**Background**

Greenhouse growers are short of pickers for tomatoes. We build the self-driving platforms that run along the crop rows, and need a tomato harvesting robot arm to ride on them, with its own pair of cameras.

**Goals**

- Cut stalks of 3 to 6 mm and keep hold of up to 0.5 kg of fruit until it is over the basket.
- Reach 800 mm from the arm's turning axis. At 700 mm out, work with a level tool from 300 to 700 mm above the platform's top.
- Swing at least 160° between row and basket.
- Complete the movements of one pick within 8 s.
- At a stop or power loss the arm must not sink, and the tool must let go.
- Carry two cameras 250 mm apart, as the vision software needs, at least 600 mm above the platform's top.

**Constraints**

- 30 arms a year. Parts and assembly should stay below €12,000 each.
- At most 22 kg complete, so that two people can lift it on.
- Fixed equipment stays within 400 mm across the platform and 700 mm along it.
- The platform takes M10 bolts at (-215, -350), (-133, -352), (65, -65), (65, 120) and (-215, 120) mm from the turning axis, x toward the row. The arm itself must unbolt on four M8 in a 100 mm square, like our other arms.
- The platform supplies 24 V DC at up to 600 W (twice that for a few seconds), a CAN bus and air at 6 bar.
- Air at 5 to 40 °C and up to 90% humidity, with drips and leaf debris; no hosing.
- We are a small machine builder with mills, lathes and an assembly bench. Local suppliers offer casting, moulding, sheet work, welding, printing, extrusions, heat treatment, coating and circuit boards.

The designer's answer:

## A level tool, 700 mm out

The stalk hangs, so the tool should meet it level. At 700 mm out and 300 mm up, a shoulder and elbow alone, with links of 360 and 530 mm, would point the tool 30° down. So I need a base turn, shoulder, elbow and wrist pitch. A hanging stalk does not call for wrist roll.

| Choice | Taken | Alternative, and why it loses |
|---|---|---|
| Reach | Folding arm | A single-stage ram with 800 mm stroke needs over 800 mm behind it; the platform gives 400 |
| Height | Shoulder and elbow | A lift needs 400 mm of guideway, exposed to drips and debris |
| Reducers | Strain wave, 100:1 | A planetary with 10 arcmin of play moves the tool 890 × 0.0029 = 2.6 mm |
| Reducer supply | Component sets in our own housings | Closed units save machining but cost more to buy; the cost aim decides |
| Motors in the arm | Beside the joint, by belt; only the base motor stands on its axis, in the pedestal | On the joint's axis, a 146 mm motor would stand far out into the leaves |
| Cutting | Air cylinder | An electric actuator adds a fifth motor and driver; air is already there |

The shoulder axis is 302 mm above the platform. Links of 360 and 330 mm, plus 200.5 mm from wrist to cutting point, reach 890 mm. With a level tool at 700 mm out, the wrist is 499.5 mm from the turning axis, so the highest stalk is at 302 + √(690² − 499.5²) = 778 mm.

## What each joint must hold

I budget 4.2 kg for the upper arm, 1.6 for the forearm and 0.7 for the tool. With the arm level and loaded:

- Shoulder: (4.2 × 0.18 + 1.6 × 0.56 + 0.7 × 0.81 + 0.5 × 0.89) × 9.81 = 26 N m.
- Elbow: (1.6 × 0.20 + 0.7 × 0.45 + 0.5 × 0.53) × 9.81 = 9 N m.
- Wrist: (0.7 × 0.12 + 0.5 × 0.20) × 9.81 = 1.8 N m.
- Base: about 1.6 kg m², brought to 90°/s in 0.3 s, takes 8 N m.

| Joint | Needs, N m | Motor and gearing at 70% | Rated (rounded down) / peak (twice that), N m | Reducer rating, N m |
|---|---|---|---|---|
| Base | 8 | 0.19 × 100 | 13 / 26 | 40 |
| Shoulder | 26 | 0.19 × 2.4 × 100 | 31 / 62 | 40 |
| Elbow | 9 | 0.19 × 101 | 13 / 26 | 24 |
| Wrist | 1.8 | 0.05 × 101 | 3.5 / 7 | 5 |

The 20:48 belt is what makes one motor type serve three joints: without it the shoulder would have 13 N m. Peaks at shoulder, elbow and wrist exceed the reducers' ratings, so the controller may use them only briefly, within the supplier's peak limit.

A crossed roller bearing carries each output. At the base, 26 N m on a 52.5 mm mean diameter gives 2 × 26 / 0.0525 = 1.0 kN, against 10.6 kN. A ball bearing on the other side of the shoulder, elbow and wrist makes each a fork.

The crossed roller bearings stand 0.15 mm proud of their seats, so the screws clamp their rings without fitting work. The opposite ball bearings have 0.5 mm of end float, so the two sides do not fight.

## Plates and a tube, without tooling

At 30 a year, even a €3,000 casting pattern adds €100 to each arm in the first year. Everything structural that we make therefore comes from stock.

The upper arm is two 6 mm plates, 58 mm apart. Both motors pass through them and three drivers lie between. A closed box section would make these hard to fit. The forearm is a 44 × 2 mm tube, bonded and screwed to a spigot at each end.

| Pieces | Material | Process, and what it asks |
|---|---|---|
| Arm plates, hubs, wrist block, uprights | Aluminium 6061-T6 | Milled; seats and dowel holes that must agree share a set-up |
| Pedestal, housings, caps, rings, air reservoir | Aluminium 6061-T6 | Turned; round seats with lead-ins |
| Reducer output hubs | Aluminium 7075-T6 | Turned; bearing seat and register in one chucking |
| Input shafts, sleeves, spacers | Stainless 303 | Turned from bar |
| Washer rings | Stainless 304 | Laser-cut |
| Arm panels, camera hood | Aluminium 5052-H32 | Laser-cut; only the hood is folded |
| Motor covers, junction box, clamps, conduit pieces | PA12 | Powder printed; vents, wells and bends cost no tools |
| Jaws | Aluminium 7075-T6 | Milled |
| Wedge, rollers, blades | Stainless 420 | Machined or laser-cut, then hardened |
| Camera mast, rail, posts and braces | Aluminium 6063-T6 | Sawn profile |

Motors, reducer sets, bearings, belts, seals, cylinder, valve, cameras and connectors are bought.

## Cutting the stalk, keeping the fruit

I take 3 MPa for a tough stalk: 28.3 mm² × 3 = 85 N on each blade. The holding pads take another 17 N, so each jaw needs 102 N at 24.5 mm from its pivot.

A 25 mm piston gives 491 mm² × 0.6 MPa = 295 N; I count on 265 N. It pushes a wedge 10 mm, and two straight tracks turn the jaws 16°. Ideally each jaw gets 265 × 10 / (2 × 0.279 × 24.5) = 194 N. Allowing 15% for friction leaves 165 N, a margin of 1.6. The edges cross only up to 30 mm out, where it is 1.3; a stalk beyond that is not cut through.

Rubber pads below the blades close with them and hold the stalk. Wedge and rollers are hardened because all the force passes through their line contacts.

## Stops and lost power

Each motor has a spring brake. At the shoulder it holds 0.4 × 240 = 96 N m, at the elbow 40 and at the wrist 10. When power goes, the valve's spring sends air to open the jaws. Without air in the line they would stay as they are, so a turned pot on the deck keeps 97 cm³ at 6 bar for the valve, behind a check valve. It has to fill about 1.5 m of tube, 19 cm³, and the cylinder's 4 cm³, and then still stands at (97 × 7 + 23) / 120 − 1 = 4.85 bar. That opens the jaws with 378 mm² × 0.485 = 183 N. A hand vent empties the pot for service. A guarded button lifts the brakes while it is held, from the logic supply; the arm may then sink, so it must be supported first.

The brakes come built onto the motors, ahead of the belts. The price is that a broken belt leaves its link unbraked. Before release, shoulder, elbow and wrist each need a brake behind the belt that also closes when the belt breaks. Its room on the input shaft, beyond the pulley, and the way to sense a broken belt have to be worked out.

Shoulder and elbow meet polyurethane pads 1° past their ranges. At the base a sleeved pin on the turntable meets fixed blocks, and at the wrist a pin runs in a groove. Every joint homes on a magnet and Hall switch.

## Lines across turning joints

Power and bus run in 13 mm conduit from the junction box to a block on the turret, then into the upper arm. One screened cable goes on to the wrist. Two 6 mm air tubes run outside in clamps, with free loops at the joints. The electrical lines are gripped on both sides of each joint they cross. The air tubes cross base and shoulder in one free coil, from the valve to the first clamp, and slide through a guide before the wrist.

The top panel has no slots over the drivers; the panel below has three, to drain and vent. The junction box has a gasketed lid.

## Building and servicing it

The deck comes first, with its box, valve, air reservoir and camera stand, then the base joint and turntable. Each reducer is built into its own housing on the bench. Forearm and wrist are joined before the upper arm. The upper arm closes round the shoulder housing and elbow hub, goes between the uprights, and receives the shoulder belt and the motor covers. Shears, air tubes and the junction box's lid come last.

The elbow and wrist input rings slide out of their bearings for greasing once belt and pulley are off. The three arm drivers leave as one stack.

## Against the brief

Two needs are missed, and the model doesn't have them yet: the brakes behind the belts and the temperature cut-out on the driver boards.

| Target | Verdict |
|---|---|
| 3 to 6 mm stalks | 6 mm met by calculation, margin 1.3 where the edges stop crossing; to be tested on real stalks |
| Hold 0.5 kg | To be tested: a 3 mm stalk, pinched with an estimated 7 N, needs friction of 4.9 / (2 × 7) = 0.35, and more during a swing |
| 800 mm reach | Met, 890 |
| 300 to 700 mm high, level | Met, up to 778 |
| 160° swing | Met, 180°: 90° to each side of the x axis |
| 8 s a pick | About 7 s: two 160° swings 4.2, reaching in and out by 45° at the shoulder 2.1, shears 0.4; to be tested |
| No sinking, tool opens | Missed: a broken belt lets its link sink. With belts intact the arm holds, at a stop through a safety relay in the platform, which we still have to ask for. The tool opens without air in the line too, by calculation; how long the reservoir keeps its pressure is to be tested |
| Cameras | Spacing and height met: 250 mm apart, 668 mm up against 600. Open: they need two powered network ports, which the brief doesn't list; the buyer has yet to say whether the platform has them |
| 22 kg | Estimated 18.2 kg; to be weighed |
| 400 × 700 mm | Met, 328 × 633 |
| Platform and arm bolts | Met: five 11 mm holes at the platform's M10 places, four M8 in a 100 mm square |
| 600 W | Motors' rated current is 22.5 A, 540 W; total with brakes, valve and logic to be measured |
| Damp and drips | To be tested; the motor covers have open vents, which need drip guards that the model lacks |
| Air at 5 to 40 °C | Missed: a driver at its fuse limit may overheat in the arm's warmer air, and its board has no temperature cut-out yet |
| €12,000 | Not costed; component reducer sets, stock material and no tooling serve it, but part prices and assembly hours must be added up before release |

Weak spots:

- With the elbow folded and the shoulder low, the tool can hit the deck, so the controller still needs a floor limit that keeps wrist and tool above 240 mm, the top of the base joint, while they are over the platform.
- The camera stand clears the elbow by an estimated 20 mm. That gap, and the room over the camera head when forearm and tool lean back, have to be worked out from the model before release.
- One air tube rests on the top panel's end when the elbow goes past straight. That edge needs a rubber guard, not yet drawn.
- A driver at its 10 A fuse limit in 45 °C air may come close to 150 °C at its transistors. The base's driver lies in the closed junction box, where the air may be warmer still; that temperature has to be calculated too. No driver board may be ordered without a temperature cut-out that stops the arm well below 150 °C. Its sensor's place beside the transistors, its trip point and its way into the supply of brakes and gate drivers have to be worked out with the board's circuit.
- The free bends of conduit and tubes need a life test.

design.py (build123d, millimetres) builds the pieces and their assembly, and ends with product, the parts list, where each made piece names the folder of its shop programs. Part 1 of 6:

FILE: design.py
"""Four-axis tomato harvesting arm with pneumatic stalk shears and a stereo camera head."""
import math
from functools import cache
from typing import NamedTuple

from build123d import *


# ---- Skeleton and pose
SHOULDER_Z = 302
UPPER_L, FORE_L = 360, 330
DECK_TURN, UPPER_RISE, FORE_RISE, TOOL_RISE = 36, 55.2, 6, 33
SHOULDER_RANGE, OVERRUN = (-15, 105), 1  # above level; a joint meets its stop this far past its range

# ---- Threads, screws and fits
PITCH = {2: 0.4, 2.5: 0.45, 3: 0.5, 4: 0.7, 5: 0.8, 6: 1, 8: 1.25}
CLEAR = {2: 2.4, 2.5: 2.9, 3: 3.4, 4: 4.5, 5: 5.5, 6: 6.6, 8: 9}
CAP_HEAD = {2: 3.8, 2.5: 4.5, 3: 5.5, 4: 7, 5: 8.5, 6: 10, 8: 13}  # ISO 4762
BUTTON_HEAD = {2.5: (4.7, 1.4), 3: (5.7, 1.65), 4: (7.6, 2.2), 6: (10.5, 3.3)}  # ISO 7380
SUNK_HEAD = 2.24  # ISO 10642, times the thread
WASHER = {3: (3.2, 7, 0.5), 4: (4.3, 9, 0.8)}  # ISO 7089
END_WASHER = {3: (3.2, 9, 1), 4: (4.3, 12, 1.6)}  # DIN 7349
LEAD = 0.5  # lead-in chamfer
FIT, SLIP = 0.04, 0.02  # come off a spigot's diameter; off a journal that slides into its bearing
PRESS, SMALL_PRESS = 0.02, 0.01  # interference of pins and thin-section bearings; of the 688 bearings
GAP = 0.5  # between a hub and the plates that it turns in
RING_PLAY = 0.1  # an input ring is centred by its hub's bearing, and has this play in the near plate
NIP = 0.15  # a crossed roller bearing (width 0/-0.1) stands proud of its seat and its hub, so that the screws clamp both rings
FLOAT = 0.5  # end play of the ball bearing opposite a crossed roller bearing
SEAL_GROOVE_W, SEAL_GROOVE_DEEP, CORD = 2.6, 1.6, 2  # static radial O-ring groove, ISO 3601


class Drive(NamedTuple):
    """A strain wave cup set with its output hub and crossed roller bearing. Its z runs from the bearing's outer face toward the input."""
    od: float  # circular spline: outside, width, bolt circle, screws, thread
    w: float
    pcd: float
    n: int
    m: float
    pd: float  # pitch diameter of the teeth
    depth: float  # from the circular spline's seat to the flexspline's face
    boss: float  # flexspline: boss, bore, bolt circle, screws, their thread and length
    bore: float
    boss_pcd: float
    boss_n: int
    boss_m: float
    boss_l: float
    hub: float  # wave generator: hub, its height, bore, set screw (0 for a D bore)
    hub_h: float
    shaft: float
    set_m: float
    roller: tuple  # crossed roller bearing: bore, outside, width
    room: float  # housing bore round the cup
    collar: tuple  # output hub: collar and its height, sleeve length, bolt circle, thread
    sleeve: float
    out_pcd: float
    out_m: float
    ring_t: float  # washer ring

    @property
    def face(self):
        return self.roller[2] + self.collar[1]

    @property
    def seat(self):
        return self.face + self.depth

    @property
    def top(self):
        return self.seat + self.w + self.hub_h

    @property
    def boss_t(self):
        return 0.084 * self.pd


# ---- Reducers, sizes 20 (base, shoulder), 17 (elbow) and 11 (wrist)
SIZE_20 = Drive(70, 7.5, 62, 12, 3, 50.8, 21.3, 32, 16, 24, 8, 5, 14, 20.9, 4.7, 8, 0, (40, 65, 10), 55, (50, 4), 12, 31, 5, 2)
SIZE_17 = Drive(60, 6.5, 54, 12, 3, 43.18, 21.4, 27.2, 10, 19, 6, 5, 12, 18.8, 4.6, 8, 3, (30, 55, 10), 46, (39, 2.5), 3.5, 21, 4, 2)
SIZE_11 = Drive(40, 5, 35, 6, 2.5, 27.94, 17.2, 17.5, 7, 12.5, 6, 2.5, 10, 12.5, 3.6, 5, 2, (20, 36, 8), 30, (25, 2), 3, 13, 3, 1.5)
REGISTER = 2  # how deep an output hub sits in the piece that it is screwed to
HUB_PINS = {SIZE_17: (4, 8, 21), SIZE_11: (2.5, 6, 15)}  # diameter, length and circle of the three spring pins that carry a small hub's torque; its register alone centres it


class Motor(NamedTuple):
    """A DC servo motor with brake and encoder. Its face lies on z = 0, its shaft points up, and its three leads leave the tail along the axis."""
    d: float
    case: float
    brake: float
    encoder: float
    pilot: float
    pcd: float
    m: float
    shaft: float
    end_m: float


# ---- Motors, belts and input shafts
LARGE = Motor(40, 90, 34, 22, 18, 30, 3, 8, 4)
SMALL = Motor(30, 55, 20, 14, 14, 22, 2.5, 6, 3)
COLLAR_D, PILOT_H, SHAFT_SEAL = 10, 1.5, (10, 17, 3)  # a motor shaft's ground collar, its pilot, and the seal under the base reducer
MOUNT_T = 4  # motor plates, rings and flanges
PULLEY_Z, PULLEY_W, PULLEY_FLANGE = MOUNT_T + 1, 9, 1  # from a motor's face
BELT_PITCH, BELT_W, BELT_BACK, BELT_LAND = 3, 6, 0.8, 0.38  # HTD 3M
BELT_TOOTH = ((0.35, 1.15), (0.65, 0.94), (0.88, 0.55), (1.1, 0))
PINION, WHEEL = 20, 48
SHOULDER_BELT, ELBOW_BELT, WRIST_BELT = 90.5, 87, 60  # centre distances
TENSION = 3  # travel of a motor plate in its slots
FLAT, END_PLAY = 0.5, 0.2  # depth of a shaft's flat; a shaft ends short of its pulley's face
B688, B6805, B6806, B6810 = (8, 16, 5), (25, 37, 7), (30, 42, 7), (50, 65, 7)
SPACER_D, SPACER_L, RIB_BORE = 10.5, 3, 13.5
INPUT_STACK = 2 * (B688[2] + SPACER_L)
SENSOR_M, SENSOR_PITCH, SENSOR_L, MAGNET = 5, 0.5, 22, (4, 1)  # M5 x 0.5 barrel

# ---- Deck, junction box and valve
DECK_T, DECK_X, DECK_Y, DECK_NOTCH = 10, (-230, 80), (-365, 135), (-120, -80)
DECK_WAY = (-155, -334)  # the cameras' cables go down to the platform's cabinet
DECK_BOLTS = ((-215, -350), (-133, -352), (65, -65), (65, 120), (-215, 120))
BOX_AT, BOX, BOX_WALL, BOX_EAR = (-170, -70), (100, 150, 60), 3, 7
BOX_STOP, BOX_RELEASE, BOX_BOARD, BUTTON_M, HOLE_PLAY = (-15, 35), (18, -5), (8, 0, 10), 16, 0.3
BOX_SOCKET, SOCKET_M, BOX_ARM_SOCKET, ARM_SOCKET_M = (-48, 32), 28, (12, 36), 20
COUPLING, ARM_SOCKET_H, ARM_PLUG = (23, 10), 22, (28, 62)  # M23 x 1 power connector
BOX_HOME_WAY, BOX_MOTOR_WAY, BOX_VALVE_WAY = (18, 15), (53, 18), (-20, 15)
LID, LID_Y, LID_RIM, LID_SCREWS, LID_BOSS, INSERT = (90, 116, 3), 8, 9, (80, 106), 9, (4, 4)
LID_OPENING = (LID[0] - 2 * LID_RIM, LID[1] - 2 * LID_RIM, 8)
GASKET_W, GASKET_T, GASKET_ROOM = 3.5, 2, 1.4  # closed-cell EPDM foam, squeezed 30% in its rebate
GLANDS, GLAND_PITCH, GLAND_STUB, GLAND_NUT = {12: (14, 19, 15), 16: (18, 21, 19), 20: (22, 23, 24)}, 1.5, 6, 2.8  # EN 62444: spanner size, height, the lock nut's spanner size
LEADS = {"supply": 3.8, "bus": 3.2, "motor": 4, "brake": 2.5, "encoder": 3.5, "home": 3, "valve": 3, "wrist": 7, "harness": 6}
BASE_LEADS = {"motor": (0, -2.5), "brake": (2.5, 2), "encoder": (-2, 2)}  # in the large gland's slit insert
CAMERA_BUSH = (22, 5, 12)  # hole, length, bore: the hole passes the plugs, and the slit bush goes on afterwards
BOX_EARS = [(x, y * (BOX[1] / 2 + BOX_EAR)) for x in (-35, 35) for y in (-1, 1)]
VALVE_AT, VALVE, VALVE_OUTLET, VALVE_EXHAUST, VALVE_HOLES = (-150, 100), (60, 27, 18), 9.5, 16, ((-8, -9), (8, -9))
G18, G18_PITCH = 9.73, 0.907  # G1/8
RESERVOIR_AT, RESERVOIR, RESERVOIR_FLANGE = (-76, 95), (42, 50, 80, 10), (70, 5)  # bore, outside, height, roof; the flange's diameter and thickness
RESERVOIR_PCD, RESERVOIR_PORTS, RESERVOIR_SEAL = 61, 30, 46  # circles of the screws and of the three ports; the O-ring's bore

# ---- Pedestal and base joint
FOOT, FOOT_T, FOOT_BOLTS, FOOT_HOLE, FOOT_WAY = 120, 10, 100, 48, (16, 5)
COLUMN_D, COLUMN_BORE, COLUMN_PCD, COLUMN_FLANGE_T = 80, 64, 72, 7
WINDOW, WINDOW_R, WINDOW_DOWN = (28, 18), 3.5, 19
HOUSING_D, BAND_D, BAND_H, HOUSING_H, HOUSING_TOP = 98, 102, 12, 44, 228
BASE_PCD, BASE_SCREWS, BASE_SPIGOT, BASE_SPIGOT_H = 90, 6, 80, 6
SEAL, SEAL_RING_H, SEAL_RING_PCD, RETAIN_BORE = (50, 72, 8), 11, 86, 56
BASE_MOTOR = SIZE_20.top + PULLEY_Z  # below the housing's top
MOTOR_FLANGE_T, MOTOR_FLOOR = BASE_MOTOR - HOUSING_H, PILOT_H + 0.1 + SHAFT_SEAL[2]
COLUMN_H = HOUSING_TOP - BASE_MOTOR - DECK_T - FOOT_T
DOG_ANGLE, DOG_R, DOG, BUFFER, BUFFER_GRIP = 157, 60, (10, 50), (20, 20), 0.4  # a hardened pin in the turntable, with a urethane sleeve
STOP_ANGLES, STOP, STOP_DOWN, STOP_SCREWS, STOP_SCREW_DOWN = (-90, 2 * DOG_ANGLE - 270), (20, 15, 19), 8, 10, 22
STOP_DOWEL, STOP_DOWEL_DOWN = (6, 16), 14  # takes the blow off a block's screws
SWITCH_ANGLE, SWITCH, SWITCH_SCREW_DOWN = -40, (8, 7, 20), 14

# ---- Turret
TABLE_Z, TABLE_T, TABLE_D = HOUSING_TOP + SIZE_20.sleeve, 12, 100
UPRIGHT_W, UPRIGHT_T, UPRIGHT_SCREWS, UPRIGHT_DOWELS, DOWEL = 86, 10, (-32, 0, 32), (-20, 20), (4, 14)
UPRIGHT_H = SHOULDER_Z - TABLE_Z
FLANGE_PCD, FLANGE_SCREWS, FLANGE_SPIGOT = 72, 6, 54
VANE_Y, VANE_T, VANE_W, VANE_DROP, VANE_TOP, VANE_SCREWS = 30.5, 6, 10, 9, 10, (2.5, 7.5)
SHOULDER_HOME_R, SHOULDER_HOME = 33, -120  # the switch's place, from level
STOP_PAD = (10, 8, 22)  # polyurethane, 90 Shore A: width, thickness, length
LUG, LUG_KEY, LUG_ANGLE, LUG_SCREWS = (12, 6), 4, 45, (15, 30)  # two opposite lugs on the shoulder housing: width, and height above it
LUG_PLAY = 0.15  # comes off a lug's width, so that it seats on its keyway's floor
ANVIL_X, ANVIL_Y, ANVIL_FOOT, ANVIL_SEAT, ANVIL_R = (-70, -37), (-18, 26), 16, (43, 59), 5.2  # the shoulder's stop, between the lugs' two ways
ANVIL_AT, ANVIL_SCREWS = (-53, sum(ANVIL_Y) / 2), (20, 18)
ANVIL_SEATS = [Rot(0, 0, LUG_ANGLE + SHOULDER_RANGE[1] + OVERRUN) * Pos(0, LUG[0] / 2 + STOP_PAD[1]), Rot(0, 0, LUG_ANGLE + 180 + SHOULDER_RANGE[0] - OVERRUN) * Pos(0, -LUG[0] / 2 - STOP_PAD[1])]
CONDUIT, FITTING_M, FITTING_STUB, FITTING_BORE, FITTING = 13, 16, 8, 11, (20, 12)  # corrugated conduit of 10 bore, and its M16 x 1.5 fittings
THREAD_BUSH, BOND = (18, 8.5), 0.2  # a fitting screws into a metal bush, which is bonded into the nylon with this play
BLOCK_X, BLOCK_W, BLOCK_IN, BLOCK_OUT, BLOCK_BEND = 0, 24, 10.5, 17, 19  # conduit block: the inlet's height, the outlet's distance from the upright, the radius between them
BLOCK_FLANGE, BLOCK_SCREWS, BLOCK_STEP = (56, 19, 4), ((-23, 14), (23, 14)), 6.5  # above its flange it stands clear of the output flange's screws
HOSE, CLIP, ARM_CLIP_X, TURRET_CLIP = 6, (8, 8, 1), 49, (31, -21)  # P-clips of the shoulder switch's lead
TIE_PLATE, TIE_TAB, TIE_T = 14, (-11, -12), 1.5
TIE, TIE_PITCH = (2.5, 3.6, 4.7), 6.4  # cable ties: strap, head height and width; two tied tubes

# ---- Upper arm
ARM_H, ARM_IN, PLATE_T = 70, 29, 6
ARM_OUT = ARM_IN + PLATE_T
NEAR_Y, FAR_Y = ARM_OUT + 1, ARM_OUT + MOUNT_T + 1  # inner faces of the uprights
SHOULDER_D, SHOULDER_BLEND = 86, 40
NEAR_PCD, NEAR_SCREWS, CAP_PCD, CAP_SCREWS, CAP_SPIGOT_H, CAP_HOLLOW = 76, 6, 78, 8, 14, 38
BAR, BAR_X, BAR_SCREWS, BAR_WAY = (10, 32), 126, 20, (50, 13)
BULKHEAD_X, BULKHEAD_BOSS, BULKHEAD_SLOPE, BULKHEAD_R = (-58, -49, -47, -35.5), 22, 30, 6.5  # from the elbow: boss, back, throat, front
BULKHEAD_SCREWS, BULKHEAD_DOWELS, BULKHEAD_DOWEL = ((-53, -6), (-53, 6)), ((-43, -29), (-43, 29)), (6, 16)
DOWEL_SEAT = (4, 5)  # a bulkhead dowel enters a plate so far, and its blind hole is so deep
PLATE_SCREWS = [(BAR_X, k * BAR_SCREWS / 2) for k in (-1, 1)] + [(UPPER_L + x, y) for x, y in BULKHEAD_SCREWS]
PANEL_X, PANEL_T, PANEL_SCREWS, PANEL_SLOTS, PANEL_SLOT = (60, 325), 1.5, (72, 184, 305), (120, 198, 278), (52, 24)
PANEL_NOTCH = (18, 56, 16)  # round the shoulder housing: depth, width, corners
TOP_X, TOP_SCREWS, EDGE_MIDDLE = (55, 325), (72, 184, 290), ARM_IN + PLATE_T / 2
INLET, INLET_AT, INLET_TURN, INLET_ROOF, INLET_EARS, CLINCH = (44, 25, 23), (78, -4), 52, (14, 5), (33, 4), 4.2  # the hood that takes the conduit through the top panel
INLET_WAY, INLET_WALL = (26, 14, 4), 1.5  # passes the 10-way plugs; the nylon behind the thread bush
TUBE_CLAMP, CLAMP_PITCH, SQUEEZE = (12, 22, 5), 12, 0.3  # half of a twin clamp; how much a clamp flattens a tube or cable
ELBOW_MOTOR_X = UPPER_L - ELBOW_BELT
MOTOR_PLAY = 2  # round a motor where it passes a plate
SHOULDER_LEAD_WAY, ELBOW_LEAD_WAY, WRIST_LEAD_WAY = (31, 14), (28, 30), (26, 16)  # notches beside the motors: reach from the axis, width
HOME_WAY, WRIST_WAY = (305, -21), (305, 23)  # glands in the far plate, for the elbow switch's lead and the wrist's cable
COVER, COVER_WALL, COVER_OFFSET, COVER_NOTCH = (88, 58, 95), 2, 15, 18
VENT, VENT_PITCH, VENT_ROWS = 3.2, 9.3, (5, 7, 9, 7, 5)
COVER_SCREW, COVER_WELL, COVER_FLOOR, COVER_PILOT = 2 * VENT_PITCH, (5, 7.4), 4, 1.5  # two corner vents are opened into wells that guide the screws
SHOULDER_MOUNT, SHOULDER_MOUNT_T, SHOULDER_SLOTS, SHOULDER_APRON, APRON_CUT = (68, 70), 16, (15, 56), 8, (10, 32)
SHOULDER_COVER_R, SHOULDER_POSTS = (28, 22.5), ((-20, -17.5), (-20, 17.5))
SHOULDER_PULLEY = ARM_OUT + SHOULDER_MOUNT_T + 1
ELBOW_PLATE, ELBOW_SLOTS, ELBOW_COVER_W, ELBOW_POSTS = (38, 70), (15, 56), 46, 32
BELT_COVER_WALL, BELT_COVER_TOP, BELT_COVER_DEEP, BELT_COVER_HOLE, BELT_COVER_EDGE = 2, 2.5, 11, 17, 1
BOARD, BOARD_HOLES, BOARD_X, BOARD_LOW, BOARD_STEP = (76, 52, 1.6), (68, 44), 193, 8, 15
BOARD_PEGS = ((-33.42, 2.16), (-33.42, 9.86), (33.42, -12))  # Molex Micro-Fit 3.0 sockets
BOARD_PLUGS = {"supply": (-31, 1.5), "bus": (-31, 9), "motor": (31, -12), "brake": (34, -2), "encoder": (34, 10), "home": (18, -22), "valve": (18, 22)}
PLUG_OUT = 8  # a mated Micro-Fit plug stands this far beyond the board


class Knuckle(NamedTuple):
    """The elbow or the wrist: a hub that turns between two plates, with a ring on the input side."""
    drive: Drive
    d: float
    inside: float  # from the middle to a plate's inner face
    plate_t: float
    retainer_t: float
    retainer_pcd: float
    ring_pcd: float
    ring_m: float
    bearing: tuple
    nose: tuple  # length and height of the hub's nose
    home_r: float
    range: tuple  # from straight
    home: float  # the end of the range at which the magnet lies under its switch
    pin: tuple = ()  # stop pin: diameter, length

    @property
    def back(self):
        return self.inside - GAP - self.retainer_t

    @property
    def width(self):
        return self.back + self.inside - GAP

    @property
    def outside(self):
        return self.inside + self.plate_t

    @property
    def spigot(self):
        return self.bearing[0] + 3

    @property
    def pin_seat(self):
        """How deep the stop pin stands under the retainer; its tip reaches the middle of the far plate, less the gap."""
        return self.pin[1] - self.retainer_t - self.plate_t / 2


# ---- Elbow, forearm and wrist
ELBOW = Knuckle(SIZE_17, 70, ARM_IN, PLATE_T, 3, 62.5, 60, 3, B6810, (44, 46), 29, (-100, 30), -100)
WRIST = Knuckle(SIZE_11, 58, 23, 5, 2.5, 47, 50, 2.5, B6806, (30, 34), 22, (-90, 90), 90, (5, 14))
RING_SCREWS, NOSE_BLEND, PIN_ANGLE, GROOVE_PLAY = 6, 10, -30, 0.6
ELBOW_LUG, ELBOW_LUG_ANGLE, ELBOW_PAD_R = (45, 8, 26), 180 - ELBOW.range[1] - OVERRUN, (41.5, 34.7)  # the hub's stop lug: reach, crest, width; the pads that it and the nose meet
NOSE_SEAT = Rot(0, 0, ELBOW.range[0] - OVERRUN) * Pos(0, -ELBOW.nose[1] / 2 - STOP_PAD[1])
TUBE_D, TUBE_WALL, TUBE_END, TUBE_SCREW, TUBE_SLOT_X, TUBE_SLOT, TUBE_SLOT_R, TRIM = 44, 2, 240, 9, 160, (48, 24), 6, (1, 2)
SADDLE, SADDLE_X, SADDLE_EAR, SADDLE_SCREWS = (9.5, 28, 14), 105, (3, 12), (-42, 42)  # grips the lines on the tube's far side: height, width, length
SADDLE_LINES = ((HOSE, 1), (HOSE, 19), (LEADS["wrist"], -19))  # diameter, and angle above level
TUBE_L = TUBE_END - ELBOW.nose[0]
SPIGOT_D, SPIGOT_L, SPIGOT_BORE = TUBE_D - 2 * TUBE_WALL - 0.2, 26, 28
WRIST_MOTOR_X = FORE_L - WRIST_BELT
FORK_H, FORK_L, FORK_WINDOW, FORK_SCREWS, FORK_WAY = 54, 56, (40, 36), (32, 44), 14
FORK_DOWELS, FORK_DOWEL = ((21, -17), (21, 17)), (5, 12)
WRIST_PLATE, WRIST_SLOTS, WRIST_COVER_W, WRIST_POSTS = (40, 54), (15, 46), 38, 28
TAIL_COVER, TAIL_OFFSET, TAIL_EARS, TAIL_WAY = (50, 38, 49), 5, 46, (8, 40)
GUIDE, GUIDE_X, GUIDE_HOLES, GUIDE_Z, GUIDE_SCREWS = (32, 34, 20), 265, (2, 10), 11, ((-9, -8), (9, -8))

# ---- Tool
NECK_D, NECK_END, SHANK_D, SHANK_L, SET_SCREW_X = 30, 52, 18, 19, 43
TOOL_FLANGE_D, TOOL_FLANGE_T, TOOL_SCREWS, TOOL_PILOT = 60, 4, (16, 21), (14, 2)
TOOL_BAR, TOOL_HEAD_H, CHEEK_X, CYLINDER_X = (22, 28), 38, 100, 110
CYLINDER, CYLINDER_L, CYLINDER_BOLTS, CYLINDER_HOLE = 40, 32.5, 28, (5.4, 9, 7)  # short-stroke cylinder 25 x 10 without magnet, CQS pattern
PISTON_D, PISTON_T, STROKE, PORTS, PORT_DEEP = 25, 6, 10, (5.5, 23.5), 5
ROD_D, ROD_OUT, ROD_M, ROD_THREAD, ROD_STUD = 12, 5, 6, 12, 6
ROD_END, CHAMBER = CYLINDER_X + CYLINDER_L + ROD_OUT, sum(PORTS) / 2
CHEEK_T, CHEEK_END, CHEEK_H, CHEEK_SCREWS = 4, 163, 32, (104, 16)
CHEEK_POCKETS, CHEEK_DEEP, CHEEK_WINDOW = ((110, 125, -10, 11), (134, 158, -3, 9.5)), 1.5, (148, 4, 10, 6)
PIVOT, PIVOT_PLATE_X, PIVOT_PLATE_SCREW, PIVOT_PLATE_PIN, PIVOT_PLATE_Z = (176, 10), (144, 183), 158, 149, 12.5
CHEEK_PIN, CHEEK_PINS = (3, 10), ((CHEEK_SCREWS[0], 0), (PIVOT_PLATE_PIN, -PIVOT_PLATE_Z), (PIVOT_PLATE_PIN, PIVOT_PLATE_Z))  # spring pins that carry the cylinder's thrust
PIVOT_D, PIVOT_PLAY, PIVOT_SPACER = 5, 0.04, (3.2, 6)
JAW_H, JAW_OPEN, JAW_BOSS, JAW_TAIL, JAW_EYE, JAW_Y, JAW_FACET_X, JAW_TIP = 18, 16, 6.5, (-17, 2.5), 7, (-3, 10), 21, (33, 6)  # shut, the jaws stay 14 apart
SHIM, DISC_SPRING, DISCS, DISC_FITTED = (5.06, 10, 0.3), (5.2, 10, 0.25, 0.55), 4, 0.35  # DIN 988; DIN 2093 C 10 in series: 55 N on the blades, 0.8 from slack and 0.4 from solid
PLATE_IN = JAW_H / 2 + SHIM[2]
ROLLER_D, PIN_D, PIN_PLAY, FORK_PLAY, FORK_FLOOR = 6, 3, 0.05, 0.4, -4.3
WEDGE_X, WEDGE_W, WEDGE_T, WEDGE_NOTCH, TRACK_PLAY = (-4, 3.5, 13.5), (37, 28), 10, (16.5, 2.2), 0.2  # from the rod's end
TRACK = [(Pos(*PIVOT) * Rot(0, 0, angle) * Pos(*JAW_TAIL)).position - Vector(ROD_END + travel, 0) for angle, travel in ((JAW_OPEN, 0), (0, STROKE))]  # a roller on the wedge: open, shut
BLADE_T, BLADE_SLOT, BLADE_OVER, BLADE_BACK, BLADE_SCREWS, BLADE_SCREW_Y, BLADE_BEVEL = 1.4, 1.7, 0.7, 3.5, (15, 29), 0.5, 25
THROAT, HEEL_X, HEEL_Y, BLADE_LEAD, LEAD_ANGLE = 16, (9, 12.5), -16, 4.5, 20
EDGE_Y, CUT_X = -PIVOT[1] - BLADE_OVER, (THROAT + JAW_TIP[0]) / 2
PAD_X, PAD_H, PAD_RAMP = (9, 48), 10, 12  # 40 Shore A, 10 thick; the pads meet when the jaws are shut, and their mouths open at this angle
FINGER_X, FINGER_Y, FINGER_H, FINGER_TIP_Y, FINGER_SCREWS, FINGER_SCREW_Y = (10, 49), 0, 12, 4, (13.5, 20.5), 6.5

# ---- Camera stand
PROFILE, PROFILE_SLOT, PROFILE_LIP, PROFILE_CORE = 25, 6.5, 2, 5  # 25 series T-slot profile
MAST_AT, RAIL_Z, RAIL_L, POST_PITCH, POST_TOP = (-178, -307), 398, 375, 298, 619  # the stand keeps clear of the elbow's sweep
BRACE_FOOT, BRACE_REACH, BRACE_GAP, BRACE_L = 86, 173, 52, 280
BRACE_LEAN, BRACE_SPAN = math.degrees(math.atan2(BRACE_REACH, RAIL_Z - BRACE_FOOT)), math.hypot(BRACE_REACH, RAIL_Z - BRACE_FOOT)
BRACE_STRAP = (65, 20, 5)  # hole pitch, width, thickness
CORNER, CORNER_SCREW, END_CAP_T = (25, 24, 5), 15, 3
HOLDER, HOLDER_ZS = (15, 8, 10), (264, 456)
BRACKET, BRACKET_SCREWS, BRACKET_TOP = (58, 67, 9), (13, 44), 44

# ---- Camera head
HEAD_L, HEAD_W, HEAD_H, HEAD_SIDE, HEAD_ROOF, HEAD_T = 130, 342, 95, 44, 255, 5
HOOD_T, HOOD_R, HOOD_OVER, HOOD_SCREWS, WALL_SCREWS = 1.5, 2, 5, 200, (-154, -60, 60, 154)
BASELINE, LENS_Z, LENS_D, LENS_L, CAMERA, CAMERA_X, CAMERA_SCREWS = 250, 49, 35, 46, (44, 29, 29), 10, 24
GLASS, GLASS_DOWN = (26, 3), 8
C_MOUNT = (25.4, 0.794, 3.8)  # C-mount, 1"-32: diameter, pitch, length
MOUNT_H, MOUNT_W = LENS_Z - HEAD_T - CAMERA[2] / 2, 20
HEAD_WAY = (18, 66)  # cable holes in the floor

LOW, HIGH = (Align.CENTER, Align.CENTER, Align.MIN), (Align.CENTER, Align.CENTER, Align.MAX)


# ======== Features

def section(*points):
    """The half section of a turned piece through (radius, z) corners; a third number chamfers that corner."""
    corners = []
    for k, (r, z, *cut) in enumerate(points):
        here = Vector(r, z)
        ends = (points[k - 1], points[(k + 1) % len(points)])
        corners += [here + (Vector(*p[:2]) - here).normalized() * cut[0] for p in ends] if cut else [here]
    with BuildSketch(Plane.XZ) as half:
        with BuildLine():
            Polyline(*corners, close=True)
        make_face()
    return half.sketch


def face(x, y, z, normal):
    """A place on a face, for holes that go in against its normal."""
    return Plane((x, y, z), z_dir=normal)


def drilled(d, depth):
    Cylinder(d / 2, depth, align=HIGH, mode=Mode.SUBTRACT)


def tapped(m, depth):
    """A blind thread, with its tap drill three pitches deeper."""
    drilled(m, depth)
    drilled(m - PITCH[m], depth + 3 * PITCH[m])


def led_in(d, depth):
    """A seat with its lead-in chamfer."""
    drilled(d, depth)
    Cone(d / 2, d / 2 + LEAD, LEAD, align=HIGH, mode=Mode.SUBTRACT)


def countersunk(m, depth):
    drilled(CLEAR[m], depth)
    Cone(m / 2, SUNK_HEAD * m / 2, (SUNK_HEAD - 1) * m / 2, align=HIGH, mode=Mode.SUBTRACT)


def counterbored(m, depth):
    drilled(CLEAR[m], depth)
    drilled(CAP_HEAD[m] + 1, m + 0.5)


def ring(pcd, n, start=0):
    return PolarLocations(pcd / 2, n, start)


def four(size):
    return GridLocations(*size, 2, 2)


def pair(pitch):
    return GridLocations(0, pitch, 1, 2)


def output_circle(g):
    """The output hub's screws lie between those of the flexspline."""
    return ring(g.out_pcd, g.boss_n, 180 / g.boss_n)


def pin_circle(g):
    return ring(HUB_PINS[g][2], 3)


def polar(r, angle):
    return Rot(0, 0, angle) * Pos(r, 0, 0)


def stop_groove(r, first, last, pin):
    """The arc in which a stop pin runs between two angles."""
    with BuildSketch() as groove:
        with BuildLine():
            arc = CenterArc((0, 0), r, first - OVERRUN, last - first + 2 * OVERRUN)
        SlotArc(arc, pin + GROOVE_PLAY)
    return groove.sketch


def lead_way(x, way, size):
    """A notch beside the motor at x, through which its leads come back."""
    reach, width = size
    with BuildSketch() as notch:
        with Locations((x + way * reach / 2, 0)):
            RectangleRounded(reach, width, 6)
    return notch.sketch


def gasket_outline(opening, play=0):
    length, width, r = opening
    with BuildSketch() as outline:
        RectangleRounded(length + 2 * (GASKET_W + play), width + 2 * (GASKET_W + play), r + GASKET_W + play)
    return outline.sketch


def motor_circle(motor):
    return ring(motor.pcd, 4, 45)


def seal_groove(r, z):
    """Corners of an O-ring groove in a spigot of radius r, from z upward."""
    return (r, z), (r - SEAL_GROOVE_DEEP, z), (r - SEAL_GROOVE_DEEP, z + SEAL_GROOVE_W), (r, z + SEAL_GROOVE_W)


def input_bore(top, pulley, low):
    """Corners of the two 688 seats and the rib between them, from the top down."""
    rib = pulley - SPACER_L - B688[2]
    r = (B688[1] - SMALL_PRESS) / 2
    return (r, top, LEAD), (r, rib), (RIB_BORE / 2, rib), (RIB_BORE / 2, rib - SPACER_L), (r, rib - SPACER_L), (r, low, LEAD)


def pitch_r(teeth):
    return teeth * BELT_PITCH / (2 * math.pi)


# ======== Deck and base joint

def make_deck_plate():
    (x0, x1), (y0, y1), (nx, ny) = DECK_X, DECK_Y, DECK_NOTCH
    with BuildPart() as deck:
        with BuildSketch() as plan:
            Polygon((x0, y0), (nx, y0), (nx + 40, ny - 80), (nx + 40, ny), (x1, ny), (x1, y1), (x0, y1), align=None)
            fillet(plan.vertices(), 10)
        extrude(amount=DECK_T)
        with Locations((0, 0, DECK_T)):
            with Locations(*DECK_BOLTS):
                drilled(11, DECK_T)
            with four((FOOT_BOLTS, FOOT_BOLTS)):
                drilled(8, DECK_T)
            with Locations(DECK_WAY):
                drilled(CAMERA_BUSH[0], DECK_T)
            with Locations(BOX_AT), Locations(*BOX_EARS):
                drilled(4, DECK_T)
            with Locations(RESERVOIR_AT), ring(RESERVOIR_PCD, 4, 45):
                drilled(4, DECK_T)
            with Locations(Pos(*VALVE_AT) * Rot(0, 0, 180)), Locations(*VALVE_HOLES):
                drilled(3, DECK_T)
            with Locations(MAST_AT), GridLocations(PROFILE + 2 * CORNER_SCREW, 0, 2, 1):
                drilled(6, DECK_T)
        with Locations(face(*MAST_AT, 0, (0, 0, -1))):
            countersunk(6, DECK_T)
    return deck.part


def make_pedestal_foot():
    with BuildPart() as foot:
        with BuildSketch():
            RectangleRounded(FOOT, FOOT, 10)
            Circle(FOOT_HOLE / 2, mode=Mode.SUBTRACT)
        extrude(amount=FOOT_T)
        with Locations((0, 0, FOOT_T)):
            led_in(COLUMN_D, REGISTER)
            with four((FOOT_BOLTS, FOOT_BOLTS)):
                drilled(CLEAR[8], FOOT_T)
        with Locations(Rot(180, 0, 0)), ring(COLUMN_PCD, BASE_SCREWS, 30):
            countersunk(4, FOOT_T)
        with Locations((-FOOT / 2, 0, 0)):  # the motor's leads are laid in from below
            Box(FOOT, *FOOT_WAY, align=LOW, mode=Mode.SUBTRACT)
    return foot.part


def make_pedestal():
    r, bore, neck = (COLUMN_D - FIT) / 2, COLUMN_BORE / 2, COLUMN_H - COLUMN_FLANGE_T
    with BuildPart() as column:
        revolve(section((bore, -REGISTER, LEAD), (r, -REGISTER, LEAD), (r, neck), (BAND_D / 2, neck, LEAD), (BAND_D / 2, COLUMN_H, LEAD), (bore, COLUMN_H, LEAD)), Axis.Z)
        with Locations((0, 0, COLUMN_H)), ring(BASE_PCD, BASE_SCREWS):
            drilled(CLEAR[4], COLUMN_FLANGE_T)
        with Locations(Pos(0, 0, -REGISTER) * Rot(180, 0, 0)), ring(COLUMN_PCD, BASE_SCREWS, 30):
            tapped(4, 10)
        with BuildSketch(Plane.XZ):  # shows the motor's rating plate, and vents it
            with Locations((0, COLUMN_H - WINDOW_DOWN)):
                RectangleRounded(*WINDOW, WINDOW_R)
        extrude(amount=COLUMN_D, mode=Mode.SUBTRACT)
    return column.part


def make_motor_flange():
    """The floor of the reducer's grease room: a lip seal closes it round the shaft, and the motor's screws are set in sealant."""
    r, top, hollow = (BASE_SPIGOT - FIT) / 2, MOTOR_FLANGE_T + BASE_SPIGOT_H - 0.2, SIZE_20.od / 2 + 0.5
    seat, step = (SHAFT_SEAL[1] - PRESS) / 2, MOTOR_FLOOR - SHAFT_SEAL[2]
    with BuildPart() as flange:
        revolve(section((LARGE.pilot / 2, 0, LEAD), (BAND_D / 2, 0, LEAD), (BAND_D / 2, MOTOR_FLANGE_T, LEAD), (r, MOTOR_FLANGE_T), *seal_groove(r, MOTOR_FLANGE_T + 1.5),
                        (r, top, LEAD), (hollow, top, LEAD), (hollow, MOTOR_FLOOR), (seat, MOTOR_FLOOR, 0.3), (seat, step), (LARGE.pilot / 2, step)), Axis.Z)
        with Locations((0, 0, MOTOR_FLANGE_T)), ring(BASE_PCD, BASE_SCREWS):
            drilled(CLEAR[4], MOTOR_FLANGE_T)
        with Locations((0, 0, MOTOR_FLOOR)), motor_circle(LARGE):
            countersunk(LARGE.m, MOTOR_FLOOR)
    return flange.part


def make_base_housing():
    """The top of its bearing lies on z = 0."""
    g, low, r = SIZE_20, -HOUSING_H, HOUSING_D / 2
    with BuildPart() as housing:
        revolve(section((BASE_SPIGOT / 2, low, 1), (BAND_D / 2, low, 1), (BAND_D / 2, low + BAND_H, 1), (r, low + BAND_H), (r, -NIP, LEAD), (g.roller[1] / 2, -NIP, LEAD),
                        (g.roller[1] / 2, -g.roller[2]), (g.room / 2, -g.roller[2]), (g.room / 2, -g.seat), (g.od / 2, -g.seat), (g.od / 2, low + BASE_SPIGOT_H, LEAD),
                        (BASE_SPIGOT / 2, low + BASE_SPIGOT_H)), Axis.Z)
        with Locations((0, 0, -NIP)), ring(SEAL_RING_PCD, BASE_SCREWS):
            tapped(4, 10.5)
        with Locations(Pos(0, 0, -g.seat) * Rot(180, 0, 0)), ring(g.pcd, g.n):
            tapped(g.m, 8)
        with Locations(Pos(0, 0, low) * Rot(180, 0, 0)), ring(BASE_PCD, BASE_SCREWS):
            tapped(4, 11)
        for angle in STOP_ANGLES:
            with Locations(Rot(0, 0, angle) * Pos(r, 0, -STOP_SCREW_DOWN) * Rot(0, 90, 0)), pair(STOP_SCREWS):
                tapped(3, 10)
            with Locations(Rot(0, 0, angle) * Pos(r, 0, -STOP_DOWEL_DOWN) * Rot(0, 90, 0)):
                drilled(STOP_DOWEL[0] - PRESS, STOP_DOWEL[1] / 2 + 2.5)
        with Locations(Rot(0, 0, SWITCH_ANGLE) * Pos(r, 0, -SWITCH_SCREW_DOWN) * Rot(0, 90, 0)):
            tapped(3, 6.5)
    return housing.part


def make_seal_ring():
    seat = SEAL_RING_H - SEAL[2]
    with BuildPart() as cap:
        revolve(section((RETAIN_BORE / 2, 0, LEAD), (HOUSING_D / 2, 0, LEAD), (HOUSING_D / 2, SEAL_RING_H, LEAD), (SEAL[1] / 2, SEAL_RING_H, 1), (SEAL[1] / 2, seat), (RETAIN_BORE / 2, seat)), Axis.Z)
        with Locations((0, 0, SEAL_RING_H)), ring(SEAL_RING_PCD, BASE_SCREWS):
            countersunk(4, SEAL_RING_H)
    return cap.part


def make_stop_block():
    """The housing's axis is its z axis."""
    w, t, h = STOP
    with BuildPart() as block:
        with BuildSketch():
            with Locations((HOUSING_D / 2, 0)):
                Rectangle(2 * t, w)
            Circle(HOUSING_D / 2, mode=Mode.SUBTRACT)
        extrude(amount=-h)
        with Locations(Pos(HOUSING_D / 2 + t, 0, STOP_DOWN - STOP_SCREW_DOWN) * Rot(0, 90, 0)), pair(STOP_SCREWS):
            counterbored(3, 2 * t)
        with Locations(Pos(HOUSING_D / 2 - 1, 0, STOP_DOWN - STOP_DOWEL_DOWN) * Rot(0, -90, 0)):
            drilled(STOP_DOWEL[0] + PRESS, STOP_DOWEL[1] / 2 + 3.5)
    return block.part


def make_home_vane():
    """Hangs from the turntable's edge: x outward, z up from the turntable's underside."""
    with BuildPart() as vane:
        with Locations((VANE_T / 2, 0, -VANE_DROP)):
            Box(VANE_T, VANE_W, VANE_DROP + VANE_TOP, align=LOW)
        with Locations(*[face(VANE_T, 0, z, (1, 0, 0)) for z in VANE_SCREWS]):
            drilled(CLEAR[2.5], VANE_T)
        with Locations(face(VANE_T / 2, 0, -VANE_DROP, (0, 0, -1))):
            drilled(MAGNET[0] + 0.1, MAGNET[1])
    return vane.part


def make_junction_box():
    """Closed all round: a gasket under the lid, and a gland or a sealed socket in each hole."""
    w, d, h = BOX
    with BuildPart() as box:
        with BuildSketch():
            RectangleRounded(w, d, 8)
        extrude(amount=h)
        fillet(box.edges().group_by(Axis.Z)[-1], 3)
        with BuildSketch():
            with Locations(*[(x, y - math.copysign(3, y)) for x, y in BOX_EARS]):
                SlotOverall(18, 12, rotation=90)
            with Locations(*BOX_EARS):
                Circle(CLEAR[4] / 2, mode=Mode.SUBTRACT)
        extrude(amount=4)
        with BuildSketch(Plane.XY.offset(BOX_WALL)):
            RectangleRounded(w - 2 * BOX_WALL, d - 2 * BOX_WALL, 5)
        extrude(amount=h - 2 * BOX_WALL, mode=Mode.SUBTRACT)
        for place, screws in (((0, LID_Y, h), LID_SCREWS), (BOX_BOARD, BOARD_HOLES[::-1])):
            with Locations(place), four(screws):
                Cylinder(LID_BOSS / 2, 2 * INSERT[1], align=HIGH)
                drilled(INSERT[0], INSERT[1] + 2.5)
        with BuildSketch(Plane.XY.offset(h)):  # the driver goes in from above
            with Locations((0, LID_Y)):
                RectangleRounded(*LID_OPENING)
        extrude(amount=-BOX_WALL, mode=Mode.SUBTRACT)
        extrude(Pos(0, LID_Y, h) * gasket_outline(LID_OPENING, 0.3), -GASKET_ROOM, mode=Mode.SUBTRACT)
        for place, m in ((face(-w / 2, *BOX_SOCKET, (-1, 0, 0)), SOCKET_M), (face(BOX_ARM_SOCKET[0], -d / 2, BOX_ARM_SOCKET[1], (0, -1, 0)), ARM_SOCKET_M),
                         (face(w / 2, *BOX_HOME_WAY, (1, 0, 0)), 12), (face(w / 2, *BOX_MOTOR_WAY, (1, 0, 0)), 20), (face(BOX_VALVE_WAY[0], d / 2, BOX_VALVE_WAY[1], (0, 1, 0)), 12)):
            with Locations(place):
                drilled(m + HOLE_PLAY, BOX_WALL)
    return box.part


def make_junction_lid():
    """In the box's plan, with its seat on z = 0; a rib locates it in the opening."""
    w, d, t = LID
    with BuildPart() as lid:
        with BuildSketch():
            with Locations((0, LID_Y)):
                RectangleRounded(w, d, 5)
        extrude(amount=t)
        fillet(lid.edges().group_by(Axis.Z)[-1], 1)
        with BuildSketch():
            with Locations((0, LID_Y)):
                RectangleRounded(w - 2 * LID_RIM - 0.6, d - 2 * LID_RIM - 0.6, 7.7)
                RectangleRounded(w - 2 * LID_RIM - 4.6, d - 2 * LID_RIM - 4.6, 5.7, mode=Mode.SUBTRACT)
        extrude(amount=-BOX_WALL)
        with Locations((0, LID_Y, t)), four(LID_SCREWS):
            drilled(CLEAR[3], t)
        with Locations((*BOX_STOP, t), (*BOX_RELEASE, t)):
            drilled(BUTTON_M + HOLE_PLAY, t)
    return lid.part


def make_air_reservoir():
    """A pot that stands on the deck with its mouth down; the deck closes it, over an O-ring."""
    (bore, d, height, roof), (flange, t), seal = RESERVOIR, RESERVOIR_FLANGE, RESERVOIR_SEAL / 2 + CORD
    with BuildPart() as pot:
        revolve(section((bore / 2, 0), (seal - SEAL_GROOVE_W, 0), (seal - SEAL_GROOVE_W, SEAL_GROOVE_DEEP), (seal, SEAL_GROOVE_DEEP), (seal, 0), (flange / 2, 0, LEAD), (flange / 2, t, LEAD),
                        (d / 2, t), (d / 2, height, 1), (0, height), (0, height - roof), (bore / 2, height - roof)), Axis.Z)
        with Locations((0, 0, height)), ring(RESERVOIR_PORTS, 3):
            drilled(G18, roof)
        with Locations((0, 0, t)), ring(RESERVOIR_PCD, 4, 45):
            drilled(CLEAR[4], t)
    return pot.part


def make_gasket(opening):
    """At its free thickness."""
    with BuildPart() as gasket:
        with BuildSketch():
            add(gasket_outline(opening))
            RectangleRounded(*opening, mode=Mode.SUBTRACT)
        extrude(amount=GASKET_T)
    return gasket.part


# ======== Pieces that every reducer has

def make_output_hub(g):
    r, low, pilot = g.roller[0] / 2, NIP - g.sleeve - REGISTER, (g.bore - FIT) / 2
    bore = g.bore / 2 - 1.5 if g is SIZE_20 else 0
    with BuildPart() as hub:
        revolve(section((bore, low), (r, low, LEAD), (r, g.roller[2]), (g.collar[0] / 2, g.roller[2], 0.3), (g.collar[0] / 2, g.face, 0.3), (pilot, g.face), (pilot, g.face + 2, 0.3), (bore, g.face + 2)), Axis.Z)
        with Locations((0, 0, g.face)), ring(g.boss_pcd, g.boss_n):
            tapped(g.boss_m, math.ceil(g.boss_l - g.boss_t - g.ring_t + 1.5 * PITCH[g.boss_m]))
        with Locations(Pos(0, 0, low) * Rot(180, 0, 0)), output_circle(g):
            tapped(g.out_m, 2 * g.out_m + 2)
        if g in HUB_PINS:
            d, length, _ = HUB_PINS[g]
            with Locations(Pos(0, 0, low) * Rot(180, 0, 0)), pin_circle(g):
                drilled(d, length / 2 + 1)
    return hub.part


def make_sleeve(g):  # the hub's screws clamp the crossed roller bearing's inner ring through it
    r, outer = g.roller[0] / 2 + 0.02, g.collar[0] / 2
    with BuildPart() as sleeve:
        revolve(section((r, 0, 0.3), (outer, 0, 0.3), (outer, g.sleeve, 0.3), (r, g.sleeve, 0.3)), Axis.Z)
    return sleeve.part


def make_washer_ring(g):  # spreads the screws' load over the flexspline's boss
    with BuildPart() as washer:
        with BuildSketch():
            Circle(g.boss / 2 + 0.5)
            Circle(g.bore / 2 - 0.5, mode=Mode.SUBTRACT)
            with ring(g.boss_pcd, g.boss_n):
                Circle(CLEAR[g.boss_m] / 2, mode=Mode.SUBTRACT)
        extrude(amount=g.ring_t)
    return washer.part


def make_input_shaft(g, pulley):
    """From the wave generator's inner face; the pulley begins `pulley` above the crossed roller bearing's outer face."""
    low, high, start = g.top - g.seat, pulley - g.seat - INPUT_STACK, pulley - g.seat
    end, r, seat = start + PULLEY_W - END_PLAY, B688[0] / 2, (g.shaft - SLIP) / 2
    with BuildPart() as shaft:
        revolve(section((0, END_PLAY), (seat, END_PLAY, 0.3), (seat, low), (SPACER_D / 2, low), (SPACER_D / 2, high), (r, high), (r, end, 0.3), (0, end)), Axis.Z)
        with Locations((g.shaft / 2, 0, 0)):
            Box(2 * FLAT, g.shaft, low - 0.5, align=LOW, mode=Mode.SUBTRACT)
        with Locations((r, 0, start - 0.5)):
            Box(2 * FLAT, 2 * r, PULLEY_W + 1, align=LOW, mode=Mode.SUBTRACT)
        with Locations((0, 0, end)):
            tapped(4, 8)
        with Locations(Pos(0, 0, END_PLAY) * Rot(180, 0, 0)):
            tapped(*((4, 8) if g.shaft == 8 else (2.5, 6)))
    return shaft.part


def make_bearing_spacer():
    with BuildPart() as spacer:
        revolve(section((4.05, 0), (SPACER_D / 2, 0), (SPACER_D / 2, SPACER_L), (4.05, SPACER_L)), Axis.Z)
    return spacer.part


# ======== Turret

def make_turntable():
    g = SIZE_20
    with BuildPart() as table:
        with BuildSketch() as plan:
            Circle(TABLE_D / 2)
            with Locations((0, (FAR_Y - NEAR_Y) / 2)):
                Rectangle(2 * TABLE_D, FAR_Y + NEAR_Y, mode=Mode.INTERSECT)
                Rectangle(UPRIGHT_W, FAR_Y + NEAR_Y)
            with Locations((ANVIL_X[0], ANVIL_Y[0])):  # the tail carries the stop dog and the shoulder's stop
                Rectangle(-ANVIL_X[0], FAR_Y - ANVIL_Y[0], align=(Align.MIN, Align.MIN))
            fillet(plan.vertices().filter_by(lambda v: v.X < -UPRIGHT_W / 2 - 1 and (v.X > ANVIL_X[0] + 1 or v.Y > 0)), 6.5)
        extrude(amount=TABLE_T)
        with Locations(Pos(0, 0, TABLE_T) * polar(DOG_R, DOG_ANGLE)):
            drilled(DOG[0] - PRESS, TABLE_T)
        with Locations(Rot(180, 0, 0)):
            led_in(g.roller[0] + FIT, REGISTER)
        with Locations(Pos(*ANVIL_AT) * Rot(180, 0, 0)):
            drilled(STOP_DOWEL[0] - PRESS, TABLE_T)
            with four(ANVIL_SCREWS):
                counterbored(5, TABLE_T)
        with Locations((0, 0, TABLE_T)), output_circle(g):
            counterbored(g.out_m, TABLE_T)
        for y, way in ((-NEAR_Y, -1), (FAR_Y, 1)):
            with Locations(*[face(x, y, TABLE_T / 2, (0, way, 0)) for x in UPRIGHT_SCREWS]):
                tapped(5, 11)
            with Locations(*[face(x, y, TABLE_T / 2, (0, way, 0)) for x in UPRIGHT_DOWELS]):
                drilled(DOWEL[0] - PRESS, DOWEL[1] / 2 + 2.5)
        with Locations(*[face(UPRIGHT_W / 2, -VANE_Y, z, (1, 0, 0)) for z in VANE_SCREWS]):
            tapped(2.5, 5)
    return table.part

def make_shoulder_stop():
    """The shoulder's axis is its z axis. One lug comes down on the pads on its head, and the other up under them."""
    (back, toe), (inner, outer), (upper, lower), low = ANVIL_X, ANVIL_SEAT, ANVIL_SEATS, TABLE_T - UPRIGHT_H
    width, step = ANVIL_Y[1] - ANVIL_Y[0], low + ANVIL_FOOT
    throat, *head, crown = [(seat * Pos(r, 0)).position for seat, r in ((lower, outer), (lower, inner), (upper, inner), (upper, outer))]
    with BuildPart() as stop:
        with BuildSketch() as side:
            Polygon((back, low), (toe, low), (toe, step), (toe - 2 * ANVIL_R, step), throat, *head, crown, (back, crown.Y), align=None)
            fillet(side.vertices().filter_by(lambda v: back + 1 < v.X < toe - 1 and v.Y < throat.Y + 1), ANVIL_R)
        extrude(amount=width)
        with Locations(Pos(ANVIL_AT[0], low, width / 2) * Rot(90, 0, 0)):
            drilled(STOP_DOWEL[0] + PRESS, STOP_DOWEL[1] / 2 + 3.5)
            with four(ANVIL_SCREWS):
                tapped(5, 11)
    return stop.part


def make_stop_pad():
    with BuildPart() as pad:
        Box(*STOP_PAD, align=LOW)
    return pad.part


def upright():
    """The shoulder's axis is its z axis, and z = 0 is its inner face."""
    with BuildPart() as plate:
        with BuildSketch():
            Circle(UPRIGHT_W / 2)
            Rectangle(UPRIGHT_W, UPRIGHT_H, align=(Align.CENTER, Align.MAX))
        extrude(amount=UPRIGHT_T)
        with Locations((0, TABLE_T / 2 - UPRIGHT_H, UPRIGHT_T)):
            with Locations(*[(x, 0) for x in UPRIGHT_SCREWS]):
                counterbored(5, UPRIGHT_T)
            with Locations(*[(x, 0) for x in UPRIGHT_DOWELS]):
                drilled(DOWEL[0] + PRESS, UPRIGHT_T)
    return plate.part


def make_near_upright():
    with BuildPart() as plate:
        add(upright())
        with Locations((0, 0, UPRIGHT_T)):
            led_in(FLANGE_SPIGOT, UPRIGHT_T)
            with ring(FLANGE_PCD, FLANGE_SCREWS, 30):
                drilled(4, UPRIGHT_T)
            with Locations((BLOCK_X, -UPRIGHT_H)), Locations(*BLOCK_SCREWS):
                drilled(4, UPRIGHT_T)
    return plate.part


def make_far_upright():
    with BuildPart() as plate:
        add(upright())
        with Locations(Rot(180, 0, 0)):
            led_in(B6805[1] - PRESS, B6805[2] + 1)
            drilled(B6805[1] - 4, UPRIGHT_T)
        with Locations(Pos(0, 0, UPRIGHT_T) * polar(SHOULDER_HOME_R, 180 - SHOULDER_HOME)):  # home switch
            drilled(SENSOR_M, UPRIGHT_T)
        with Locations((*TURRET_CLIP, UPRIGHT_T)):
            drilled(3, UPRIGHT_T)
    return plate.part


def make_output_flange():
    """Its seat on the near upright lies on z = 0."""
    g, r = SIZE_20, (FLANGE_SPIGOT - FIT) / 2
    low = ARM_IN + g.sleeve - NEAR_Y - UPRIGHT_T
    outer, recess = UPRIGHT_W / 2 - 1, (g.roller[0] + FIT) / 2
    with BuildPart() as flange:
        revolve(section((0, low + REGISTER), (recess, low + REGISTER), (recess, low, LEAD), (r, low, LEAD), (r, 0), (outer, 0, LEAD), (outer, MOUNT_T, LEAD), (0, MOUNT_T)), Axis.Z)
        with Locations((0, 0, MOUNT_T)):
            with ring(FLANGE_PCD, FLANGE_SCREWS, 30):
                drilled(CLEAR[4], MOUNT_T)
            with output_circle(g):
                countersunk(g.out_m, MOUNT_T - low)
            drilled(4, MOUNT_T - low)
    return flange.part


def make_tie_plate():
    with BuildPart() as plate:
        with BuildSketch() as plan:
            RectangleRounded(TIE_PLATE, TIE_PLATE, 1.5)
            SlotCenterPoint((TIE_TAB[0] / 2, TIE_TAB[1] / 2), TIE_TAB, 8)
            Circle(CLEAR[4] / 2, mode=Mode.SUBTRACT)
            with Locations(TIE_TAB):
                Circle(1.75, mode=Mode.SUBTRACT)
        extrude(amount=TIE_T)
    return plate.part


def make_conduit_block():
    """Each conduit ends in a screwed fitting, the fixed one at its front and the moving one at its top, with one smooth bend between. Its back lies on z = 0, y is up."""
    (w, h, t), top, front = BLOCK_FLANGE, BLOCK_IN + BLOCK_BEND, BLOCK_OUT + BLOCK_BEND
    with BuildPart() as block:
        with BuildSketch(Plane.YZ):
            Polygon((0, 0), (h, 0), (h, BLOCK_STEP), (top, BLOCK_STEP), (top, BLOCK_OUT + BLOCK_IN), (2 * BLOCK_IN, front), (0, front), align=None)
        extrude(amount=BLOCK_W / 2, both=True)
        with BuildSketch():
            with Locations((0, h / 2)):
                RectangleRounded(w, h, 3)
            with Locations(*BLOCK_SCREWS):
                Circle(CLEAR[4] / 2, mode=Mode.SUBTRACT)
        extrude(amount=t)
        with Locations((0, top, front)):
            Torus(BLOCK_BEND, FITTING_BORE / 2, rotation=(0, 90, 0), mode=Mode.SUBTRACT)
        with Locations(face(0, BLOCK_IN, front, (0, 0, 1)), face(0, top, BLOCK_OUT, (0, 1, 0))):
            led_in(THREAD_BUSH[0] + BOND, THREAD_BUSH[1])
    return block.part


def make_thread_bush():
    d, length = THREAD_BUSH
    with BuildPart() as bush:
        revolve(section((FITTING_M / 2, -length), (d / 2, -length, 0.3), (d / 2, 0), (FITTING_M / 2, 0)), Axis.Z)
    return bush.part


# ======== Upper arm

def make_shoulder_housing():
    """The stop lugs' keyways lie on its x axis."""
    g, r, top = SIZE_20, SHOULDER_D / 2, 2 * ARM_IN
    with BuildPart() as housing:
        revolve(section((g.roller[1] / 2, NIP, LEAD), (r, NIP, LEAD), (r, top, LEAD), (g.od / 2, top, 1), (g.od / 2, g.seat), (g.room / 2, g.seat), (g.room / 2, g.roller[2]), (g.roller[1] / 2, g.roller[2])), Axis.Z)
        with Locations(Pos(0, 0, NIP) * Rot(180, 0, 0)), ring(NEAR_PCD, NEAR_SCREWS, -LUG_ANGLE):
            tapped(4, 9.5)
        with Locations((0, 0, g.seat)), ring(g.pcd, g.n, LUG_ANGLE):
            tapped(g.m, 8)
        with Locations((0, 0, top)), ring(CAP_PCD, CAP_SCREWS, LUG_ANGLE + 180 / CAP_SCREWS):
            tapped(3, 7.5)
        with ring(SHOULDER_D, 2):
            Box(2 * LUG_KEY, LUG[0], top, align=LOW, mode=Mode.SUBTRACT)
            with Locations(*[face(-LUG_KEY, 0, z, (1, 0, 0)) for z in LUG_SCREWS]):
                tapped(4, 7.5)
    return housing.part


def make_stop_lug():
    """In the shoulder housing's coordinates."""
    (w, h), r = LUG, SHOULDER_D / 2
    with BuildPart() as lug:
        with Locations((r + (h - LUG_KEY) / 2, 0, ARM_IN)):
            Box(h + LUG_KEY, w - LUG_PLAY, 2 * (ARM_IN - GAP))
        with Locations(*[face(r + h, 0, z, (1, 0, 0)) for z in LUG_SCREWS]):
            countersunk(4, h + LUG_KEY)
    return lug.part


def make_input_cap():
    """Its seat on the far plate lies on z = 0."""
    r, low, top = (SIZE_20.od - FIT) / 2, -CAP_SPIGOT_H, SHOULDER_PULLEY - ARM_OUT - 2
    shoulder, journal = FAR_Y + 1 - ARM_OUT - FLOAT, (B6805[0] - SLIP) / 2
    with BuildPart() as cap:
        revolve(section((CAP_HOLLOW / 2, low, LEAD), (r, low, 1), *seal_groove(r, low + 3), (r, 0), (SHOULDER_D / 2, 0), (SHOULDER_D / 2, MOUNT_T), (journal + 1.75, MOUNT_T), (journal + 1.75, shoulder),
                        (journal, shoulder), (journal, top, LEAD), *input_bore(top, top + 2, -1), (CAP_HOLLOW / 2, -1)), Axis.Z)
        with Locations((0, 0, MOUNT_T)):
            with ring(CAP_PCD, CAP_SCREWS, 180 / CAP_SCREWS):
                countersunk(3, MOUNT_T)
            with Locations(polar(SHOULDER_HOME_R, SHOULDER_RANGE[1] - SHOULDER_HOME)):
                drilled(MAGNET[0] + 0.1, MAGNET[1])
    return cap.part


def arm_plate(top):
    """What both side plates share: z = 0 is the inner face, the shoulder's axis is the z axis, and `top` is the sign of y at the upper edge."""
    with BuildPart() as plate:
        with BuildSketch() as plan:
            with Locations((UPPER_L / 2, 0)):
                SlotCenterToCenter(UPPER_L, ARM_H)
            Circle(SHOULDER_D / 2)
            fillet(plan.vertices().filter_by(lambda v: 0 < v.X < SHOULDER_D / 2 and abs(v.Y) > 1), SHOULDER_BLEND)
            with Locations((SHOULDER_BELT, 0), (ELBOW_MOTOR_X, 0)):
                Circle(LARGE.d / 2 + MOTOR_PLAY, mode=Mode.SUBTRACT)
        extrude(amount=PLATE_T)
        with Locations((0, 0, PLATE_T)), Locations(*PLATE_SCREWS):
            countersunk(4, PLATE_T)
        with Locations(*[face(UPPER_L + x, y, 0, (0, 0, -1)) for x, y in BULKHEAD_DOWELS]):
            drilled(BULKHEAD_DOWEL[0] + PRESS, DOWEL_SEAT[1])
        with Locations(*[face(x, way * ARM_H / 2, PLATE_T / 2, (0, way, 0)) for way, screws in ((top, TOP_SCREWS), (-top, PANEL_SCREWS)) for x in screws]):
            tapped(2.5, 5.5)
    return plate.part


def make_near_plate():
    with BuildPart() as plate:
        add(arm_plate(1))
        extrude(lead_way(SHOULDER_BELT, 1, SHOULDER_LEAD_WAY), PLATE_T, mode=Mode.SUBTRACT)
        with Locations((0, 0, PLATE_T)):
            drilled(RETAIN_BORE, PLATE_T)
            with ring(NEAR_PCD, NEAR_SCREWS):
                countersunk(4, PLATE_T)
            with Locations((SHOULDER_BELT + COVER_OFFSET + COVER_SCREW, 0)), pair(2 * COVER_SCREW):
                drilled(COVER_WELL[1] + 0.4, COVER_PILOT + 0.2)
                drilled(2.5, PLATE_T)
            with Locations((ELBOW_MOTOR_X, 0)), four(ELBOW_SLOTS):
                drilled(4, PLATE_T)
            with Locations((UPPER_L - ELBOW_BELT / 2, 0)), pair(ELBOW_POSTS):
                drilled(3, PLATE_T)
            with Locations((UPPER_L, 0)):
                led_in(ELBOW.spigot, PLATE_T)
                with ring(ELBOW.ring_pcd, RING_SCREWS):
                    drilled(ELBOW.ring_m, PLATE_T)
    return plate.part


def hub_seat(k):
    """What a far plate loses round a knuckle's axis: the output hub's register, screw and pin holes, the switch's thread and the wrist's stop groove. Its paint is masked under the hub's screws."""
    g, t = k.drive, k.plate_t
    with BuildPart() as room:
        Cylinder((g.roller[0] + FIT) / 2, REGISTER, align=LOW)
        Cone((g.roller[0] + FIT) / 2 + LEAD, (g.roller[0] + FIT) / 2, LEAD, align=LOW)
        with output_circle(g):
            Cylinder(CLEAR[g.out_m] / 2, t, align=LOW)
        with pin_circle(g):
            Cylinder(HUB_PINS[g][0] / 2, t, align=LOW)
        with Locations((-k.home_r, 0)):
            Cylinder(SENSOR_M / 2, t, align=LOW)
        if k.pin:
            extrude(stop_groove(k.retainer_pcd / 2, *[PIN_ANGLE - a for a in k.range[::-1]], k.pin[0]), t / 2, (0, 0, 1))
    return room.part
